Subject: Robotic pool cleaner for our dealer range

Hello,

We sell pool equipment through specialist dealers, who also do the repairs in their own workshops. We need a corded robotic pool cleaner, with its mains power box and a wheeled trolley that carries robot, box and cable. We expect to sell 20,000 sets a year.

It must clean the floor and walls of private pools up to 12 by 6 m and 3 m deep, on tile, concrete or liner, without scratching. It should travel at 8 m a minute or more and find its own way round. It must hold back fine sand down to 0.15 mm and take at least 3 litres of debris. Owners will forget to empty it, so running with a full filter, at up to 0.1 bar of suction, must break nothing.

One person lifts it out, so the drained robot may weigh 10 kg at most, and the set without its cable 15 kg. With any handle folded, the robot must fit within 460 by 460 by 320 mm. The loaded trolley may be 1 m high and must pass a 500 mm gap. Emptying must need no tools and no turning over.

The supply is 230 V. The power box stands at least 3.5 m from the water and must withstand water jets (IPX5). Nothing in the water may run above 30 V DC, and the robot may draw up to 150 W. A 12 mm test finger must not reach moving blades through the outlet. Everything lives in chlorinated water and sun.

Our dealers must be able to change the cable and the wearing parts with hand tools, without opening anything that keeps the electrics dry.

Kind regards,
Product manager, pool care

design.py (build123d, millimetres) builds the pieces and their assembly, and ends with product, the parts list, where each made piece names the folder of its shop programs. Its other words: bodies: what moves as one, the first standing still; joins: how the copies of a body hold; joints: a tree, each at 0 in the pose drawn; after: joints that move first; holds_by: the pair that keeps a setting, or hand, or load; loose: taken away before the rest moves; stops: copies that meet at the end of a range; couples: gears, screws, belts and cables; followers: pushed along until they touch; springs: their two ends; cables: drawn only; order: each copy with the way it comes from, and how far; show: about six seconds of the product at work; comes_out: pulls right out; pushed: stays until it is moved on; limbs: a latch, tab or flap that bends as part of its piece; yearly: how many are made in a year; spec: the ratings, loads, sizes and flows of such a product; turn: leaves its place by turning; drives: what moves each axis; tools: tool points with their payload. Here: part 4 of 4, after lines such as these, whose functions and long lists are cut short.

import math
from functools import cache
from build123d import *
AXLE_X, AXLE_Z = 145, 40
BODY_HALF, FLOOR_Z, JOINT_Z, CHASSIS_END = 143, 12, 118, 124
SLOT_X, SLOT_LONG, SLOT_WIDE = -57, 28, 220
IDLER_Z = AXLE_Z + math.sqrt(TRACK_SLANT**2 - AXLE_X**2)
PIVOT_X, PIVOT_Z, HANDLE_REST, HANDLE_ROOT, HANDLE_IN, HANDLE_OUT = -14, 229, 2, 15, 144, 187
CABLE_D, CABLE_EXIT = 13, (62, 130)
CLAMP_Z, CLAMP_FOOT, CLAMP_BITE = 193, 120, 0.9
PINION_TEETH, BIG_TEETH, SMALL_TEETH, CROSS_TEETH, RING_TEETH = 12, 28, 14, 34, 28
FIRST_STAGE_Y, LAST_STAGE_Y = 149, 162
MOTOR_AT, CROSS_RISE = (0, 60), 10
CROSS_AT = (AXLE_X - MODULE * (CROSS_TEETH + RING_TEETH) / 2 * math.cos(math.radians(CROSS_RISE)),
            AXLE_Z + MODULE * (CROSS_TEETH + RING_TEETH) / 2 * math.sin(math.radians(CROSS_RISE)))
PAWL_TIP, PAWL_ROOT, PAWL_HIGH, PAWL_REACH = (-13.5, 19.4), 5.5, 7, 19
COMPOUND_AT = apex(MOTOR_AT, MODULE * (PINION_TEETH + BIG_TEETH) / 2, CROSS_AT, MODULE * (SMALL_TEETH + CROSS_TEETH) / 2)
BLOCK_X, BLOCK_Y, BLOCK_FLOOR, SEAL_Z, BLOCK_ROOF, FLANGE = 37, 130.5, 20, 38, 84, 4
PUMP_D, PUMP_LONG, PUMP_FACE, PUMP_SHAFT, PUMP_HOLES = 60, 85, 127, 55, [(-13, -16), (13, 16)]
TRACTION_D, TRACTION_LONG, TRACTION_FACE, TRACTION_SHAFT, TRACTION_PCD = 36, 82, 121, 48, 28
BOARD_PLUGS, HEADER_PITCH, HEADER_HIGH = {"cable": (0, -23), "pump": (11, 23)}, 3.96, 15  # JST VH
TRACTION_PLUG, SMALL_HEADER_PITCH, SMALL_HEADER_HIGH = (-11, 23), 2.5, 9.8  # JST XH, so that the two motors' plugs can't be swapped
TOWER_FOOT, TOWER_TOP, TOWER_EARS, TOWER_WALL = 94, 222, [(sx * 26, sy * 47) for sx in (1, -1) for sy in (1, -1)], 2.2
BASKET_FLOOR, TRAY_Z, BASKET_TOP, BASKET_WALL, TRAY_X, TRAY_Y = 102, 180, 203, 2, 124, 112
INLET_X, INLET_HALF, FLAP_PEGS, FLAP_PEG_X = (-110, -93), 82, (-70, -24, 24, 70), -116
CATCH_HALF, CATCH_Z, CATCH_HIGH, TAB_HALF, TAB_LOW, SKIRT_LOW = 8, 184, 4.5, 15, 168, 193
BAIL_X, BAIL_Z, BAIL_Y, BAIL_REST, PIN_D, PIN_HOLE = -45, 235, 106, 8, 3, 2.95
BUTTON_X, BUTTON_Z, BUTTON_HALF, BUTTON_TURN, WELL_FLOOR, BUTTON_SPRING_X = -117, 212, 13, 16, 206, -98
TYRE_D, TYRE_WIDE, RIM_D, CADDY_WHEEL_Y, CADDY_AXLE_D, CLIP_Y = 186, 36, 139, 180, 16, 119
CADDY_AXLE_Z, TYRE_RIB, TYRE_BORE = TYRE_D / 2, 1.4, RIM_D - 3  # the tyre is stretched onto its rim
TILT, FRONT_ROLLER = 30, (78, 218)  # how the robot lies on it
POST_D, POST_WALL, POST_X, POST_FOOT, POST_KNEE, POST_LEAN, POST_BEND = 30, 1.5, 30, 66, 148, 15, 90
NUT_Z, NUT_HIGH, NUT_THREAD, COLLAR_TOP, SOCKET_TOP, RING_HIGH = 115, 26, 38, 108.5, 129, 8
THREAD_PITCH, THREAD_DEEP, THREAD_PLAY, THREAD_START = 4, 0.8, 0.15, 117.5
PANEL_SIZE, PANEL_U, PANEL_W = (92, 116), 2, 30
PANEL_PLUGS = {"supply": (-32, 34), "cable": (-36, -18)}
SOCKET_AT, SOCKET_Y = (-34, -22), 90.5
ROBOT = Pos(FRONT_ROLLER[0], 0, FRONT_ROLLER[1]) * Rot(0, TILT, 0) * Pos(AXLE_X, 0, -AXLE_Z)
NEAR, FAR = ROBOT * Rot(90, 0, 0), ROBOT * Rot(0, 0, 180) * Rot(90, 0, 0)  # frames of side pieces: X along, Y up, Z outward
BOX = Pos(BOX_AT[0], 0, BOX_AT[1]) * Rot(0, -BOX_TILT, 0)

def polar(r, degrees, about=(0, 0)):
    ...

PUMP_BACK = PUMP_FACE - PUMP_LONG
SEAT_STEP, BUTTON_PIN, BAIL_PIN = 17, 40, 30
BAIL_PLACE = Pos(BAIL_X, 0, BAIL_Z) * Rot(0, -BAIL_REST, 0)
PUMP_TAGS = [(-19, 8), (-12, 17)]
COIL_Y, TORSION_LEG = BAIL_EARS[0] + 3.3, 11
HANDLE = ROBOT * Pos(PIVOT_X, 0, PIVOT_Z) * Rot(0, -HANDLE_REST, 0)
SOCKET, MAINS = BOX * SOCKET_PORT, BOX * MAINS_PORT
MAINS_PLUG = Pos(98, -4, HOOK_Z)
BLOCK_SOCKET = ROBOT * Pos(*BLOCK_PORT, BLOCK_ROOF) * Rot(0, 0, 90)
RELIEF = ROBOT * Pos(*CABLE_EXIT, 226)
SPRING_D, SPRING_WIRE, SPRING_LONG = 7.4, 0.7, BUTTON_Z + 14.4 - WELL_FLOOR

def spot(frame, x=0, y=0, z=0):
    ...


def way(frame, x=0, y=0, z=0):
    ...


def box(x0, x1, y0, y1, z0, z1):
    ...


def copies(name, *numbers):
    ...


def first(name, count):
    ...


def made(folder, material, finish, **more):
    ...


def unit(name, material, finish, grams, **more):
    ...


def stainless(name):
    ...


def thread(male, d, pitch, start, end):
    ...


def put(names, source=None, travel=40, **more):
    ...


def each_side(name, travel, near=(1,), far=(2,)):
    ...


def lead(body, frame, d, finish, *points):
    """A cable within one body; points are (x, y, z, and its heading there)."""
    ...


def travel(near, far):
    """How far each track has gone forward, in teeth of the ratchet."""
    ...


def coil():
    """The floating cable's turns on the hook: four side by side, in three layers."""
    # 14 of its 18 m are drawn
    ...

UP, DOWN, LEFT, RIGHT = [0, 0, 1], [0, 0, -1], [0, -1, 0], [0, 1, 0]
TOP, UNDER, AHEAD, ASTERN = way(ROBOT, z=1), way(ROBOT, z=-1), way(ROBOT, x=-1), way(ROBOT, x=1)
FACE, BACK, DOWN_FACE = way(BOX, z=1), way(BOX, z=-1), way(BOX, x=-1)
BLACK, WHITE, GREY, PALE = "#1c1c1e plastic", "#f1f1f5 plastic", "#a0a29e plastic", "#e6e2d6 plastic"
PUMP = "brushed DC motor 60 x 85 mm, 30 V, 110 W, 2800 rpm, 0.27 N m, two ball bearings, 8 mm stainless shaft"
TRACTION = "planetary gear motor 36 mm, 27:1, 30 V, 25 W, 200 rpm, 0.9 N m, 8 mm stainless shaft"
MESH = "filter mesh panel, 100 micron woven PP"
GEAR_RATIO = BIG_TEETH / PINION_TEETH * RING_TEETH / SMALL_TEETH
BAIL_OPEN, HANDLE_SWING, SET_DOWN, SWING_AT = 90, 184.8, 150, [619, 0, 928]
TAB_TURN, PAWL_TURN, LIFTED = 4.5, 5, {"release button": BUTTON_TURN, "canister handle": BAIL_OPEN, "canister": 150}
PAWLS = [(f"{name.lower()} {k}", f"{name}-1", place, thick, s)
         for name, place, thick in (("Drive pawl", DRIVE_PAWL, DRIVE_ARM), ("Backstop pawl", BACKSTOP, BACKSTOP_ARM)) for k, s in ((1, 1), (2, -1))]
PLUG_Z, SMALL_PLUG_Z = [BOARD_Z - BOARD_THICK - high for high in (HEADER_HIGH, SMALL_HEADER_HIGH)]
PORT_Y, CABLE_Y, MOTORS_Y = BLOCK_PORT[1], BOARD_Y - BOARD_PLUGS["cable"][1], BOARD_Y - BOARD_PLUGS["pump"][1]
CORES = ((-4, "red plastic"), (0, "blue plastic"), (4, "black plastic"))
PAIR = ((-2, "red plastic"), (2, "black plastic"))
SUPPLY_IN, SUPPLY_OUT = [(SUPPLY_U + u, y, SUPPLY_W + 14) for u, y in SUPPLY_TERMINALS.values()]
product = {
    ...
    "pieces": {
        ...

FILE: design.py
        "Supply connector": unit("JST VH header with plug, 2 way, 10 A", "PA6", PALE, 2),
        "Output connector": unit("JST VH header with plug, 3 way, 10 A", "PA6", PALE, 3),
        **{name: unit(f"circular panel socket, 3 pole, {contacts}, keyed, IP68, 10 A", "PA6", BLACK, 12, threads=[thread(True, 16, 1, (0, 0, 0), (0, 0, -10)), thread(True, 18, 1, (0, 0, 12), (0, 0, 3))])
           for name, contacts in (("Box socket", "female"), ("Block socket", "male"))},
        "Socket nut": unit("panel nut M16 x 1, nylon", "PA6", BLACK, 1, threads=[thread(False, 16, 1, (0, 0, 0), (0, 0, 4))]),
        **{name: unit(f"circular angled cable plug, 3 pole, {contacts}, keyed, IP68, 10 A", "PA6", BLACK, 22, threads=[thread(False, 18, 1, (0, 0, 4), (0, 0, 12))])
           for name, contacts in (("Cable plug", "male"), ("Block plug", "female"))},
        "Mains gland": unit("dome-top nylon cord gland, M12 thread, for 3.5 to 7 mm cord, with sealing ring, IP68", "PA6", BLACK, 4, threads=[thread(True, 12, 1.5, (0, 0, 0), (0, 0, -9))]),
        "Mains gland nut": unit("gland locknut M12 x 1.5, nylon", "PA6", BLACK, 1, threads=[thread(False, 12, 1.5, (0, 0, 0), (0, 0, 4.5))]),
        "Mains plug": unit("Euro mains plug 230 V 2.5 A, two pole, moulded on its cord", "PVC", BLACK, 18),
        "Panel screw": stainless("TAPPING 2.9x9.5"), "Supply screw": stainless("TAPPING 2.9x9.5"), "Box screw": stainless("TAPPING 3.9x16"), "Cradle screw": stainless("TAPPING 3.9x13"),
        "Chassis": made("chassis", "PP-GF30", BLACK),
        "Underside pin": made("underside_pin", "acetal (POM)", BLACK),
        "Trim weight": made("trim_weight", "stainless steel 316", "stainless steel"),
        "Drain flap": made("drain_flap", "rubber EPDM", "black rubber"),
        "Duct right": made("duct_right", "PP", BLACK), "Duct left": made("duct_left", "PP", BLACK),
        "Motor housing": made("motor_housing", "PP-GF30", "#303034 plastic"),
        "Motor cover": made("motor_cover", "PP-GF30", "#303034 plastic"),
        "O-ring": unit("O-ring 205 x 3, EPDM", "rubber EPDM", "black rubber", 6),
        "Outlet seal": unit("O-ring 64 x 3, EPDM, 50 Shore A", "rubber EPDM", "black rubber", 2),
        "Push washer": unit("push-on retaining washer for a 4 mm stud, 9.5 outside, stainless", "stainless spring steel 301", "stainless steel", 0.1, flexible=True),
        "Shaft seal": unit("rotary shaft seal 8 x 22 x 7, type A, FKM", "rubber FKM", "black rubber", 5),
        "Traction seal": unit("rotary shaft seal 8 x 16 x 7, type A, FKM", "rubber FKM", "black rubber", 2),
        **{name: {"bought": "BEARING 688"} for name in ("Bearing outer ring", "Bearing inner ring")},
        "Pump motor": unit(PUMP, "steel", "zinc steel", 1050, threads=[thread(False, 4, 0.7, (*at, -PUMP_LONG), (*at, 8 - PUMP_LONG)) for at in PUMP_HOLES]),
        "Pump shaft": unit(PUMP, "stainless steel 316", "stainless steel", 28, threads=[thread(False, 4, 0.7, (0, 0, PUMP_SHAFT), (0, 0, PUMP_SHAFT - 10))]),
        "Traction motor": unit(TRACTION, "steel", "zinc steel", 360, threads=[thread(False, 3, 0.5, (*at, 0), (*at, -7)) for at in [polar(TRACTION_PCD / 2, 45 + 90 * k) for k in range(4)]]),
        "Traction shaft": unit(TRACTION, "stainless steel 316", "stainless steel", 25, threads=[thread(False, 4, 0.7, (0, 0, TRACTION_SHAFT), (0, 0, TRACTION_SHAFT - 10))]),
        "Pump carrier": made("pump_carrier", "PP-GF30", "#303034 plastic"),
        "Traction carrier": made("traction_carrier", "PP-GF30", "#303034 plastic"),
        "Motor board": made("motor_board", "FR4", "green plastic"),
        "Cable connector": unit("JST VH header with plug, 3 way, 10 A", "PA6", PALE, 3),
        "Traction connector": unit("JST XH header with plug, 2 way, 3 A", "PA6", PALE, 0.5),
        "Pump connector": unit("JST VH header with plug, 2 way, 10 A", "PA6", PALE, 2),
        "Strain relief": unit("rubber strain relief grommet for 13 mm cable", "rubber EPDM", "#77797b rubber", 4),
        "Cable clamp": made("cable_clamp", "PP-GF30", BLACK),
        "Impeller": made("impeller", "PP-GF30", PALE),
        "Pump tower": made("pump_tower", "PP", "#4a4c50 plastic"),
        "Outlet grille": made("outlet_grille", "PP", "#4a4c50 plastic"),
        "Apron": made("apron", "ASA", WHITE),
        "Shell": made("shell", "ASA", WHITE),
        "Side frame": made("side_frame", "PP-GF30", BLACK),
        "Pinion": made("pinion", "acetal (POM)", PALE),
        "Compound gear": made("compound_gear", "acetal (POM)", PALE),
        "Cross gear": made("cross_gear", "acetal (POM)", PALE),
        "Ratchet gear": made("ratchet_gear", "acetal (POM)", PALE),
        "Drive pawl": made("drive_pawl", "acetal (POM)", PALE),
        "Backstop pawl": made("backstop_pawl", "acetal (POM)", PALE),
        "Gear bridge": made("gear_bridge", "PP-GF30", BLACK),
        "Cross shaft": made("cross_shaft", "stainless steel 316", "stainless steel"),
        "Idler": made("idler", "acetal (POM)", BLACK),
        "Roller core": made("roller_core", "PP", "#4a4c50 plastic"),
        "Roller hub": made("roller_hub", "PP", BLACK),
        "Foam sleeve": made("foam_sleeve", "foam", "#7c7b77 foam"),  # PVA
        "Track wheel": made("track_wheel", "acetal (POM)", BLACK),
        "Wheel axle": made("wheel_axle", "acetal (POM)", BLACK),
        "Free axle": made("free_axle", "acetal (POM)", BLACK),
        "Track": made("track", "TPU", "#202022 rubber"),
        "Side cover": made("side_cover", "ASA", GREY),
        "Float handle half": made("handle_half", "ASA", WHITE),
        "Float handle cap": made("handle_cap", "ASA", "#8a8c87 plastic"),
        "Pivot sleeve": unit("spacer sleeve 8 x 5.2 x 40, stainless", "stainless steel 316", "stainless steel", 9),
        "Pivot cap": unit("push-on cover cap for a 4.8 mm pan head, white", "LDPE", WHITE, 0.2),
        "Basket": made("basket", "PP", "#b9bcc0 plastic"),
        "Chimney ring": made("chimney_ring", "TPE", "#353333 rubber"),
        "End mesh": unit(f"{MESH}, pleated 6.5 deep with sealed ends, 182 x 66", "PP", "white fabric", 4, flexible=True),
        **{name: unit(f"{MESH}, {size}", "PP", "white fabric", 1, flexible=True)
           for name, size in (("Side mesh", "170 x 66"), ("Floor mesh", "184 x 46"), ("Corner mesh", "123 x 34"))},
        "Inlet flap": made("inlet_flap", "silicone", "#d9dde0 rubber"),
        "Lid": made("lid", "ASA", WHITE),
        "Window": made("window", "PC", "clear"),
        "Canister handle": made("canister_handle", "ASA", "#e2e2e6 plastic"),
        "Release button": made("release_button", "acetal (POM)", "#d4d4d8 plastic"),
        "Handle pin": stainless(f"ISO2338 3x{BAIL_PIN}"), "Button pin": stainless(f"ISO2338 3x{BUTTON_PIN}"),
        "Handle spring": unit("torsion spring, stainless 301, wire 0.6, 5.6 outside, 7 coils, wound 105 degrees", "stainless spring steel 301", "stainless steel", 0.5),
        "Button spring": made("button_spring", "stainless steel 304", "stainless steel"),
        "Gear washer": unit("large washer 4.3 x 14 x 1, A4", "stainless steel 316", "stainless steel", 1.1),
        "Ratchet washer": unit("large washer 4.3 x 20 x 1, A4", "stainless steel 316", "stainless steel", 2.4),
        "Pin washer": unit("large washer 3.2 x 15 x 1, A4", "stainless steel 316", "stainless steel", 1.3),
        "Stub washer": unit("large washer 4.3 x 14 x 1, A4", "stainless steel 316", "stainless steel", 1.1),
        **{name: stainless("TAPPING 3.9x13") for name in ("Duct screw", "Apron screw", "Frame screw", "Stub screw", "Cover screw")},
        **{name: stainless("TAPPING 2.9x13") for name in ("Flange screw", "Carrier screw")},
        **{name: stainless("TAPPING 2.9x9.5") for name in ("Board screw", "Tower screw", "Pin screw")},
        **{name: stainless("TAPPING 3.9x16") for name in ("Block screw", "Bridge screw", "Clamp screw")},
        "Weight screw": stainless("ISO7045 M4x16"), "Pivot screw": stainless("TAPPING 4.8x50"),
        "Pump screw": stainless("ISO7045 M4x10"), "Impeller screw": stainless("ISO7045 M4x10"), "Gear screw": stainless("ISO7045 M4x8"), "Traction screw": stainless("ISO7045 M3x8"),
    },
    "bodies": {
        "caddy": ["Caddy base-1"],
        "near caddy wheel": ["Caddy wheel-1", "Tyre-1"],
        "far caddy wheel": ["Caddy wheel-2", "Tyre-2"],
        "hand nut": ["Hand nut-1"],
        "robot": [*[f"{name}-1" for name in ("Chassis", "Underside pin", "Pin washer", "Pin screw", "Trim weight", "Drain flap", "Duct right", "Duct left", "Motor housing", "Motor cover", "O-ring", "Pump motor",
                                             "Pump carrier", "Traction motor", "Traction carrier", "Traction seal", "Bearing outer ring", "Motor board", "Cable connector", "Traction connector", "Pump connector",
                                             "Block socket", "Block plug", "Pump tower", "Outlet grille", "Outlet seal", "Shell", "Strain relief", "Cable clamp", "Gear bridge", "Backstop pawl")], "Socket nut-2",
                  *[copy for name, count in (("Push washer", 3), ("Duct screw", 2), ("Weight screw", 2), ("Flange screw", 10), ("Block screw", 4), ("Shaft seal", 2), ("Pump screw", 2), ("Carrier screw", 4),
                                             ("Traction screw", 4), ("Board screw", 4), ("Tower screw", 4), ("Apron", 2), ("Apron screw", 6), ("Clamp screw", 2), ("Side frame", 2), ("Frame screw", 12),
                                             ("Bridge screw", 2), ("Stub washer", 2), ("Stub screw", 2), ("Track", 2), ("Side cover", 2), ("Cover screw", 2), ("Pivot sleeve", 2), ("Pivot screw", 2), ("Pivot cap", 2))
                    for copy in first(name, count)]],
        **{name: [*[f"{part}-{k}" for part in ("Roller core", "Foam sleeve", "Wheel axle", "Free axle")], *copies("Roller hub", 2 * k - 1, 2 * k), f"Track wheel-{keyed}"]
           for k, name, keyed in ((1, "rear roller", 1), (2, "front roller", 4))},
        "far rear wheel": ["Track wheel-2"],
        "near front wheel": ["Track wheel-3"],
        "near idler": ["Idler-1"],
        "far idler": ["Idler-2"],
        "cross shaft": ["Cross shaft-1", "Cross gear-1", "Drive pawl-1", "Gear washer-1", "Ratchet washer-1", *first("Gear screw", 2)],
        "ratchet gear": ["Ratchet gear-1"],
        "compound gear": ["Compound gear-1"],
        "traction shaft": ["Traction shaft-1", "Bearing inner ring-1", "Pinion-1", "Gear washer-2", "Gear screw-3"],
        "impeller": ["Pump shaft-1", "Impeller-1", "Impeller screw-1"],
        "float handle": [*first("Float handle half", 2), *first("Float handle cap", 2)],
        "canister": ["Lid-1", "Window-1", *first("Handle pin", 2), "Button pin-1", "Handle spring-1", "Button spring-1"],
        "basket": ["Basket-1", "Chimney ring-1", *first("End mesh", 2), *first("Side mesh", 2), "Floor mesh-1", *first("Corner mesh", 2), "Inlet flap-1", *copies("Push washer", 4, 5, 6, 7)],
        "canister handle": ["Canister handle-1"],
        "release button": ["Release button-1"],
    },
    "joins": [
        *[[f"Tyre-{k}", f"Caddy wheel-{k}", "press"] for k in (1, 2)],
        ["Snap button-1", "Post-1", "snap"], ["Snap button-1", "Caddy base-1", "snap"], ["Clamp ring-1", "Post-1", "clamp"],
        ["Caddy handle front-1", "Caddy handle back-1", "weld"], ["Mains plug-1", "Cable hook-1", "rests"],
        ["Panel overlay-1", "Box front-1", "glue"], ["Lamp window-1", "Box front-1", "weld"],
        *[[f"{name} connector-1", "Panel board-1", "solder"] for name in ("Supply", "Output")],
        *[[f"{name} connector-1", "Motor board-1", "solder"] for name in ("Cable", "Traction", "Pump")],
        ["Drain flap-1", "Chassis-1", "press"], ["Duct right-1", "Duct left-1", "weld"],
        *[[f"Gear screw-{k}", shaft, "glue"] for k, shaft in ((1, "Cross shaft-1"), (2, "Cross shaft-1"), (3, "Traction shaft-1"))], ["Impeller screw-1", "Pump shaft-1", "glue"],  # threadlocker
        *[[copy, "Motor housing-1", "press"] for copy in (*first("Shaft seal", 2), "Traction seal-1", "Bearing outer ring-1")],
        ["Outlet grille-1", "Pump tower-1", "weld"], ["Strain relief-1", "Shell-1", "press"],
        *[[f"Roller hub-{k}", f"Roller core-{(k + 1) // 2}", "weld"] for k in range(1, 5)],
        *[[axle, f"Roller hub-{k}", "snap"] for k, axle in enumerate(("Wheel axle-1", "Free axle-1", "Free axle-2", "Wheel axle-2"), 1)],
        *[[f"Foam sleeve-{k}", f"Roller core-{k}", "press"] for k in (1, 2)],
        ["Float handle half-1", "Float handle half-2", "weld"], *[[cap, half, "glue"] for cap in first("Float handle cap", 2) for half in first("Float handle half", 2)],
        *[[f"Pivot cap-{k}", f"Pivot screw-{k}", "press"] for k in (1, 2)],
        *[[panel, "Basket-1", "weld"] for panel in (*first("End mesh", 2), *first("Side mesh", 2), "Floor mesh-1", *first("Corner mesh", 2))],
        *[[f"Push washer-{k}", "Chassis-1" if k < 4 else "Basket-1", "press"] for k in range(1, 8)],
        ["Chimney ring-1", "Basket-1", "weld"], ["Inlet flap-1", "Basket-1", "press"], ["Lid-1", "Basket-1", "snap"], ["Window-1", "Lid-1", "glue"],
        *[[pin, "Lid-1", "press"] for pin in (*first("Handle pin", 2), "Button pin-1")],
    ],
    "joints": [
        *[{"name": f"{side} caddy wheel", "type": "hinge", "on": "caddy", "moves": f"{side} caddy wheel", "at": [0, s * CADDY_WHEEL_Y, CADDY_AXLE_Z], "axis": RIGHT}
          for side, s in (("near", -1), ("far", 1))],
        {"name": "hand nut", "type": "screw", "on": "caddy", "moves": "hand nut", "at": [POST_X, 0, NUT_Z], "axis": UP, "pitch": THREAD_PITCH, "range": [0, 180], "holds_by": ["Hand nut-1", "Clamp ring-1"]},
        # The robot only lies on the caddy: a hand lifts it off and sets it on the floor
        {"name": "carry", "type": "turn-slide", "on": "caddy", "moves": "robot", "at": SWING_AT, "axis": TOP, "about": LEFT, "range": {"slide": [0, SET_DOWN], "turn": [0, TILT]},
         "loose": True, "after": {"carry.slide": SET_DOWN}},
        *[{"name": name, "type": "hinge", "on": "robot", "moves": name, "at": spot(NEAR, *at, y), "axis": LEFT}
          for name, at, y in (("rear roller", (AXLE_X, AXLE_Z), 0), ("front roller", (-AXLE_X, AXLE_Z), 0), ("near idler", (0, IDLER_Z), 176), ("far idler", (0, IDLER_Z), -176),
                              ("far rear wheel", (AXLE_X, AXLE_Z), -171), ("near front wheel", (-AXLE_X, AXLE_Z), 171), ("ratchet gear", CROSS_AT, -168),
                              ("cross shaft", CROSS_AT, 0), ("compound gear", COMPOUND_AT, LAST_STAGE_Y), ("traction shaft", MOTOR_AT, TRACTION_FACE))],
        {"name": "impeller", "type": "hinge", "on": "robot", "moves": "impeller", "at": spot(ROBOT, z=PUMP_FACE), "axis": TOP},
        {"name": "float handle", "type": "hinge", "on": "robot", "moves": "float handle", "at": spot(HANDLE), "axis": LEFT, "range": [0, HANDLE_SWING], "holds_by": "load"},  # it floats up
        # The handle's dogs lock the canister under the shell's keepers until the handle is up; then it is lifted by hand
        {"name": "canister", "type": "slide", "on": "robot", "moves": "canister", "at": spot(ROBOT, z=TRAY_Z), "axis": TOP, "range": [0, 150], "comes_out": True,
         "after": {"release button": BUTTON_TURN, "canister handle": BAIL_OPEN}, "holds_by": "hand"},
        {"name": "basket", "type": "slide", "on": "canister", "moves": "basket", "at": spot(ROBOT, z=BASKET_TOP), "axis": UNDER, "range": [0, 40], "comes_out": True,
         "after": {**LIFTED, "near tab": TAB_TURN, "far tab": TAB_TURN}, "holds_by": ["Lid-1", "Basket-1"]},
        {"name": "release button", "type": "hinge", "on": "canister", "moves": "release button", "at": spot(NEAR, BUTTON_X, BUTTON_Z), "axis": RIGHT, "range": [0, BUTTON_TURN]},
        {"name": "canister handle", "type": "hinge", "on": "canister", "moves": "canister handle", "at": spot(ROBOT * BAIL_PLACE), "axis": RIGHT, "range": [0, BAIL_OPEN],
         "after": {"release button": BUTTON_TURN}, "holds_by": ["Release button-1", "Canister handle-1"]},
    ],
    "stops": [
        {"joint": "float handle", "at": 0, "between": ["Float handle half-2", "Shell-1"]},
        {"joint": "float handle", "at": HANDLE_SWING, "between": ["Float handle half-1", "Side cover-1"]},
        {"joint": "release button", "at": 0, "between": ["Release button-1", "Lid-1"]},
        {"joint": "release button", "at": BUTTON_TURN, "between": ["Release button-1", "Lid-1"]},
        {"joint": "canister handle", "at": BAIL_OPEN, "between": ["Canister handle-1", "Lid-1"]},
    ],
    "couples": [
        {"follows": "cross shaft", "drive": "rear roller", "ratio": -RING_TEETH / CROSS_TEETH, "between": ["Cross gear-1", "Track wheel-1"]},
        {"follows": "compound gear", "drive": "cross shaft", "ratio": -CROSS_TEETH / SMALL_TEETH, "between": ["Compound gear-1", "Cross gear-1"]},
        {"follows": "traction shaft", "drive": "compound gear", "ratio": -BIG_TEETH / PINION_TEETH, "between": ["Pinion-1", "Compound gear-1"]},
        {"follows": "near front wheel", "drive": "rear roller", "between": ["Track wheel-3", "Track wheel-1"], "belt": "Track-1"},
        {"follows": "near idler", "drive": "rear roller", "between": ["Idler-1", "Track wheel-1"], "belt": "Track-1"},
        {"follows": "far rear wheel", "drive": "ratchet gear", "ratio": -CROSS_TEETH / RING_TEETH, "between": ["Track wheel-2", "Ratchet gear-1"]},
        {"follows": "front roller", "drive": "far rear wheel", "between": ["Track wheel-4", "Track wheel-2"], "belt": "Track-2"},
        {"follows": "far idler", "drive": "far rear wheel", "between": ["Idler-2", "Track wheel-2"], "belt": "Track-2"},
    ],
    "followers": [
        {"joint": "ratchet gear", "between": ["Ratchet gear-1", "drive pawl 1"], "pushed": True},
        *[{"joint": name, "between": [name, "Ratchet gear-1"], "toward": -1} for name, *_ in PAWLS],
    ],
    "drives": [  # one motor: forward it drives both tracks and both rollers; in reverse only the near track and the rear roller, which steers
        {"joint": "rear roller", "by": ["Traction motor-1", "Traction shaft-1"], "rated": round(0.9 * GEAR_RATIO * 0.85, 1), "peak": round(1.2 * GEAR_RATIO * 0.85, 1), "speed": round(200 * 6 / GEAR_RATIO)},
        {"joint": "impeller", "by": ["Pump motor-1", "Pump shaft-1"], "rated": 0.27, "peak": 0.29, "speed": 2800 * 6},
    ],
    "tools": [{"on": "Basket-1", "at": spot(ROBOT, 20, 0, 140), "payload_kg": 1}],
    "limbs": [
        {"name": "inlet flap", "of": "Inlet flap-1", "box": [[FLAP_PEG_X + 5, -90, -1], [-85, 90, 2]], "at": spot(ROBOT, FLAP_PEG_X + 5, 0, TRAY_Z + BASKET_WALL + 1), "axis": LEFT, "range": [0, 60]},
        *[{"name": f"{side} tab", "of": "Lid-1", "box": box(-TAB_HALF - 1, TAB_HALF + 1, s * TRAY_Y, s * (TRAY_Y + 4), TAB_LOW - 1, BASKET_TOP - 0.5),
           "at": spot(ROBOT, 0, s * (TRAY_Y + 2.2), BASKET_TOP - 0.5), "axis": way(ROBOT, x=s), "range": [0, TAB_TURN]} for side, s in (("near", -1), ("far", 1))],
        *[{"name": name, "of": copy, "box": box(s * (PAWL_TIP[0] - 1), s * (PAWL_ROOT - 0.1), s * (PAWL_TIP[1] - 2), s * (PAWL_TIP[1] + 1), -1, PAWL_HIGH),
           "at": spot(place, s * (PAWL_ROOT - 0.1), s * (PAWL_TIP[1] - thick / 2), PAWL_HIGH / 2), "axis": RIGHT, "range": [0, PAWL_TURN]} for name, copy, place, thick, s in PAWLS],
    ],
    "springs": [
        {"copy": "Button spring-1", "from": ["canister", spot(ROBOT, BUTTON_SPRING_X, 0, WELL_FLOOR)], "to": ["release button", spot(ROBOT, BUTTON_SPRING_X, 0, WELL_FLOOR + SPRING_LONG)]},
        {"copy": "Handle spring-1", "from": ["canister", spot(ROBOT * BAIL_PLACE * Rot(0, 13.5, 0), TORSION_LEG, COIL_Y + 0.5, -2.48)],
         "to": ["canister handle", spot(ROBOT * BAIL_PLACE, -TORSION_LEG, BAIL_Y + 2, -2.3)]},
    ],
    # Rails and what they feed:
    #   230 V AC, 0.8 A: mains plug, cord, gland, fused input of the class II supply; no earth, and no touchable metal near it.
    #   30 V DC, 5 A: supply, panel board (its high-side switch is cut by the start/stop key and by any fault), socket, floating cable (3 x 1.5 mm2), block socket, motor board.
    #   Pump motor, 30 V, 3.7 A, throttled to 3.5 A when the tracks stall: low-side MOSFET with freewheel diode and shunt on the motor board; two 0.75 mm2 leads from the pump connector.
    #   Traction motor, 30 V, 1 A, limited to 1.38 A to spare the gears: DRV8870 bridge and shunt on the motor board; two leads from the traction connector.
    #   5 V and 3.3 V, 50 mA: regulators on the boards, for the controllers, the lamps and the gyroscope with accelerometer.
    #   Data: the cable's third core, pulled up to 30 V on the panel board; each controller sends by a transistor and listens through a divider,
    #   so that the volt which the return core drops does no harm. There is no brake, encoder, fan or emergency stop.
    "cables": [
        {"d": CABLE_D, "finish": "#8e9092 rubber", "through": [  # the floating cable; its plug is in the socket
            ["caddy", spot(SOCKET, 0, -17, 25.5), way(SOCKET, y=-1)], ["caddy", spot(BOX, -26, -56, -97), way(BOX, 0.15, 1, -0.15)], ["caddy", [60, 80, 590], [0.3, 1, 0]],
            ["caddy", [90, 142, 625], [0.4, 0.1, 1]], *coil(), ["caddy", [142, -102, 440], [0.45, 0.8, -0.5]], ["caddy", [222, 12, 398], [0.65, 0.7, -0.25]],
            ["robot", spot(RELIEF, -58, -16, 54), way(ROBOT, 1, 0.6, 0.25)], ["robot", spot(RELIEF, z=18), UNDER], ["robot", spot(RELIEF, z=-12), UNDER],
            ["robot", spot(ROBOT, *CABLE_EXIT, CLAMP_Z - 9), UNDER], ["robot", spot(ROBOT, *CABLE_EXIT, 158), UNDER], ["robot", spot(BLOCK_SOCKET, 0, -17, 25.5), AHEAD]]},
        *[lead("robot", ROBOT, 2, finish, (x, PORT_Y, BLOCK_ROOF - 14, 0, 0, -1), (x, PORT_Y, 52, 0, 0, -1), (x, (PORT_Y + CABLE_Y) / 2, 42, 0, -1, 0), (x, CABLE_Y, PLUG_Z, 0, 0, 1)) for x, finish in CORES],
        *[lead("robot", ROBOT, 1.8, finish, (TRACTION_PLUG[0] + math.copysign(SMALL_HEADER_PITCH / 2, x), MOTORS_Y, SMALL_PLUG_Z, 0, 0, -1), (-4 + x, 32, 26, 0.1, -1, 0), (x * 2, -16, 26, 0, -1, 0),
               (x * 6, TRACTION_LONG + 3 - TRACTION_FACE, 44, 0, 0, 1), (x * 6, TRACTION_LONG + 3 - TRACTION_FACE, MOTOR_AT[1] - 0.4, 0, 0, 1)) for x, finish in PAIR],
        *[lead("robot", ROBOT, 2, finish, (BOARD_PLUGS["pump"][0] + x, MOTORS_Y, PLUG_Z, 0, 0, -1), (tag[0] + 9, tag[1] + 10, 29.5, -1, -1.2, 0), (*tag, PUMP_BACK - 5, 0, 0, 1))
          for (x, finish), tag in zip(PAIR, PUMP_TAGS[::-1])],
        {"d": 6, "finish": "black rubber", "through": [  # the mains cord, drawn short
            ["caddy", spot(MAINS_PLUG, 0, 18, 6.8), RIGHT], ["caddy", [100, 52, 684], [0, 0.4, -1]], ["caddy", [64, 100, 625], [-1, 1, -0.3]],
            ["caddy", spot(BOX, SOCKET_AT[0], SOCKET_Y + 42, SOCKET_AT[1] - 24), way(BOX, 0, 0, 1)], ["caddy", spot(MAINS, z=20), LEFT], ["caddy", spot(MAINS, z=-9), LEFT]]},
        *[lead("caddy", BOX, 2, finish, (SOCKET_AT[0] + x / 2, SOCKET_Y - 9, SOCKET_AT[1], 0, -1, 0), (-26, 58 + x, -11, 1, -1, 0.3), (SUPPLY_IN[0], SUPPLY_IN[1] + x, SUPPLY_IN[2], 0, 0, -1))
          for x, finish in ((-2, "brown plastic"), (2, "blue plastic"))],
        *[lead("caddy", BOX, 2, finish, (SUPPLY_OUT[0], SUPPLY_OUT[1] + x, SUPPLY_OUT[2], 0, 0, 1), (-22 + x, -4, 1, -0.2, 1, 0),
               (PANEL_PLUGS["supply"][0] + x, PANEL_PLUGS["supply"][1], PANEL_W - HEADER_HIGH, 0, 0, 1)) for x, finish in PAIR],
        *[lead("caddy", BOX, 2, finish, (PANEL_PLUGS["cable"][0] + x, PANEL_PLUGS["cable"][1], PANEL_W - HEADER_HIGH, 0, 0, -1), (SOCKET_AT[0] + x, -52, -14, 0, -1, -0.6),
               (SOCKET_AT[0] + x, 14 - SOCKET_Y, SOCKET_AT[1], 0, -1, 0)) for x, finish in CORES],
    ],
    "order": [
        {"group": "motor block", "steps": [
            put("Motor housing-1"), put("Shaft seal-1", TOP, 20), put("Shaft seal-2", TOP, 12), put(["Bearing outer ring-1", "Bearing inner ring-1"], LEFT, 18), put("Traction seal-1", LEFT, 12),
            put("Block socket-1", TOP, 20), put("Socket nut-2", UNDER, 50),
            {"group": "traction unit", "steps": [put(["Traction motor-1", "Traction shaft-1"]), put("Traction carrier-1", LEFT, 60), put(first("Traction screw", 4), LEFT, 12)]},
            put("@traction unit", path=[[0, 43, 0], [50 * v for v in UNDER]]), put(copies("Carrier screw", 3, 4), UNDER, 45),
            {"group": "pump unit", "steps": [put(["Pump motor-1", "Pump shaft-1"]), put("Pump carrier-1", UNDER, 35), put(first("Pump screw", 2), UNDER, 15)]},
            put("@pump unit", UNDER, 150), put(first("Carrier screw", 2), UNDER, 45),
            {"group": "motor card", "steps": [put("Motor board-1"), put(["Cable connector-1", "Traction connector-1", "Pump connector-1"], UNDER, 10)]},
            put("@motor card", UNDER, 40), put(first("Board screw", 4), UNDER, 45),
            {"group": "sealed cover", "steps": [put("Motor cover-1"), put("O-ring-1", TOP, 10)]},
            put("@sealed cover", UNDER, 25), put(first("Flange screw", 10), UNDER, 30),
            put("Impeller-1", TOP, 25), put("Impeller screw-1", TOP, 15)]},
        {"group": "tower", "steps": [put("Outlet grille-1"), put("Outlet seal-1", UNDER, 15), put("Pump tower-1", UNDER, 15)]},
        {"group": "duct", "steps": [put("Duct right-1"), put("Duct left-1", LEFT, 10)]},
        *[{"group": name, "steps": [put(f"Roller core-{k}"), put(f"Foam sleeve-{k}", LEFT, 290), *each_side("Roller hub", 20, [2 * k - 1], [2 * k])]}
          for k, name in ((1, "rear roller"), (2, "front roller"))],
        {"group": "float handle", "steps": [put("Float handle half-2"), put("Float handle half-1", way(HANDLE, z=1), 10), *each_side("Float handle cap", 10)]},
        {"group": "lid", "steps": [
            put("Lid-1"), put("Window-1", TOP, 10), put("Button spring-1", TOP, 30), put("Release button-1", TOP, 30), put("Button pin-1", path=[[0, -44, 0], [50 * v for v in UNDER]])]},
        {"group": "canister", "steps": [
            put("Basket-1"), put("Chimney ring-1", TOP, 20), put(first("End mesh", 2), TOP, 110), put("Side mesh-1", RIGHT, 20), put("Side mesh-2", LEFT, 20),
            put(["Floor mesh-1", *first("Corner mesh", 2)], UNDER, 10), put("Inlet flap-1", TOP, 30), put(copies("Push washer", 4, 5, 6, 7), TOP, 30), put("@lid", TOP, 60)]},
        {"group": "robot", "steps": [
            put("Chassis-1"), put("Underside pin-1", UNDER, 12), put("Pin washer-1", TOP, 110), put("Pin screw-1", TOP, 110), put("Drain flap-1", ASTERN, 40), put(first("Push washer", 3), ASTERN, 40),
            put("Apron-1", ASTERN, 30), put("Apron-2", AHEAD, 30), put(first("Apron screw", 6), TOP, 20), put("@duct", TOP, 120), put(first("Duct screw", 2), TOP, 110),
            put("@motor block", TOP, 180), put(first("Block screw", 4), TOP, 100), put("Trim weight-1", TOP, 170), put("@tower", TOP, 110), put(first("Tower screw", 4), TOP, 140),
            {"group": "shell", "steps": [put("Shell-1"), put("Strain relief-1", TOP, 20), put("Cable clamp-1", LEFT, 25), put(first("Clamp screw", 2), RIGHT, 20)]},
            put("Block plug-1", TOP, 30), put("@shell", TOP, 120),
            *each_side("Side frame", 30), *each_side("Frame screw", 20, range(1, 7), range(7, 13)), *each_side("Weight screw", 20),
            put("Cross shaft-1", LEFT, 380), put("Pinion-1", LEFT, 55), put("Compound gear-1", LEFT, 55), put("Cross gear-1", LEFT, 50),
            put("Gear bridge-1", LEFT, 35), put(first("Bridge screw", 2), LEFT, 30), *[put(f"{name}-1", RIGHT, 60) for name in ("Backstop pawl", "Drive pawl", "Ratchet gear", "Ratchet washer")],
            put(first("Gear washer", 2), LEFT, 35), *each_side("Gear screw", 35, (1, 3), (2,)), *each_side("Idler", 40), *each_side("Stub washer", 30), *each_side("Stub screw", 40),
            put("@rear roller", path=[[8 * a + 30 * b for a, b in zip(ASTERN, UNDER)], [80 * v for v in ASTERN]]),
            put("@front roller", path=[[8 * a + 30 * b for a, b in zip(AHEAD, UNDER)], [80 * v for v in AHEAD]]),
            *each_side("Track wheel", 45, (1, 3), (2, 4)), put(["Wheel axle-1", "Free axle-2"], LEFT, 85), put(["Free axle-1", "Wheel axle-2"], RIGHT, 85), put(first("Track", 2), in_place="wound"),
            *each_side("Side cover", 70), put(first("Cover screw", 2), TOP, 40),
            put("@float handle", TOP, 110), *each_side("Pivot sleeve", 50), *each_side("Pivot screw", 60), *each_side("Pivot cap", 15), put("@canister", TOP, 150),
            put("Handle spring-1", TOP, 20), put("Canister handle-1", path=[[6 * v for v in AHEAD], [20 * v for v in TOP]]), put("Handle pin-1", RIGHT, 55), put("Handle pin-2", LEFT, 55)]},
        {"group": "box front", "steps": [
            put("Box front-1"), put("Keypad-1", BACK, 45), put("Lamp window-1", BACK, 45), put("Panel overlay-1", FACE, 10),
            {"group": "panel card", "steps": [put("Panel board-1"), put(["Supply connector-1", "Output connector-1"], BACK, 10)]},
            put("@panel card", BACK, 35), put(first("Panel screw", 4), BACK, 40)]},
        {"group": "control box", "steps": [
            put("Box back-1"), put("Box socket-1", way(SOCKET, z=1), 30), put("Socket nut-1", path=[[14 * v for v in way(SOCKET, z=-1)], [40 * v for v in FACE]]),
            put("Mains gland-1", way(MAINS, z=1), 30), put("Mains gland nut-1", path=[[12 * v for v in way(MAINS, z=-1)], [40 * v for v in FACE]]),
            put("Power supply-1", FACE, 50), put(first("Supply screw", 4), FACE, 50), put("Box band-1", FACE, 15), put("@box front", FACE, 15), put(first("Box screw", 4), BACK, 70)]},
        {"group": "post and handle", "steps": [
            put("Caddy handle front-1"), put("Caddy handle back-1", [1, 0, 0], 40), put("Post-1", DOWN_FACE, 100), put("Snap button-1", DOWN, 60),
            put(first("Post bolt", 2), FACE, 45), put(first("Post nut", 2), BACK, 15),
            put("Cable hook-1", BACK, 40), put(first("Hook bolt", 2), FACE, 20), put(first("Hook nut", 2), BACK, 60)]},
        *[{"group": f"wheel {k}", "steps": [put(f"Caddy wheel-{k}"), put(f"Tyre-{k}", side, 45)]} for k, side in ((1, LEFT), (2, RIGHT))],
        put("Caddy base-1"), put("@wheel 1", LEFT, 70), put("@wheel 2", RIGHT, 70), *each_side("Hubcap axle", 100), put(first("Axle clip", 2), DOWN, 60),
        put("Clamp ring-1", UP, 15), put("Hand nut-1", UP, 30, lead=THREAD_PITCH, at=[POST_X, 0, NUT_Z]), put("@post and handle", UP, 110), put("@control box", FACE, 30), put(first("Cradle screw", 4), BACK, 40),
        put("Cable plug-1", way(SOCKET, z=1), 25), put("Mains plug-1", UP, 20), put("@robot", TOP, SET_DOWN),
    ],
    "show": [
        {"move": {"carry.slide": SET_DOWN}, "seconds": 0.6},
        {"move": {"carry.turn": TILT}, "seconds": 0.9},
        {"move": {"carry.slide": 0, "float handle": 90 - HANDLE_REST}, "seconds": 0.7},
        {"move": {**travel(12, 12), "impeller": 2160, "inlet flap": 50}, "seconds": 1.2, "steady": True},  # straight ahead
        {"move": {**travel(2, 12), "impeller": 3960}, "seconds": 1, "steady": True},  # in reverse the backstop holds the far track and the front roller, and the robot turns
        {"move": {**travel(10, 20), "impeller": 5220}, "seconds": 0.7, "steady": True},
        {"move": {"float handle": 0, "inlet flap": 0, "release button": BUTTON_TURN}, "seconds": 0.4},
        {"move": {"canister handle": BAIL_OPEN}, "seconds": 0.4},
        {"move": {"canister": 150}, "seconds": 0.7},
    ],
    "spec": {
        "grams": 9000 + 4100,
        "volts": 230, "watts": 150, "ip": 55,  # the control box is IPX5 and the motor block IPX8
        "flows": [{"of": "water", "bar": 0.1, "in": spot(ROBOT, SLOT_X, 0, FLOOR_Z + 1), "out": spot(ROBOT, 20, 4, TOWER_TOP), "open": {"inlet flap": 60}, "bore": 4}],
    },
}
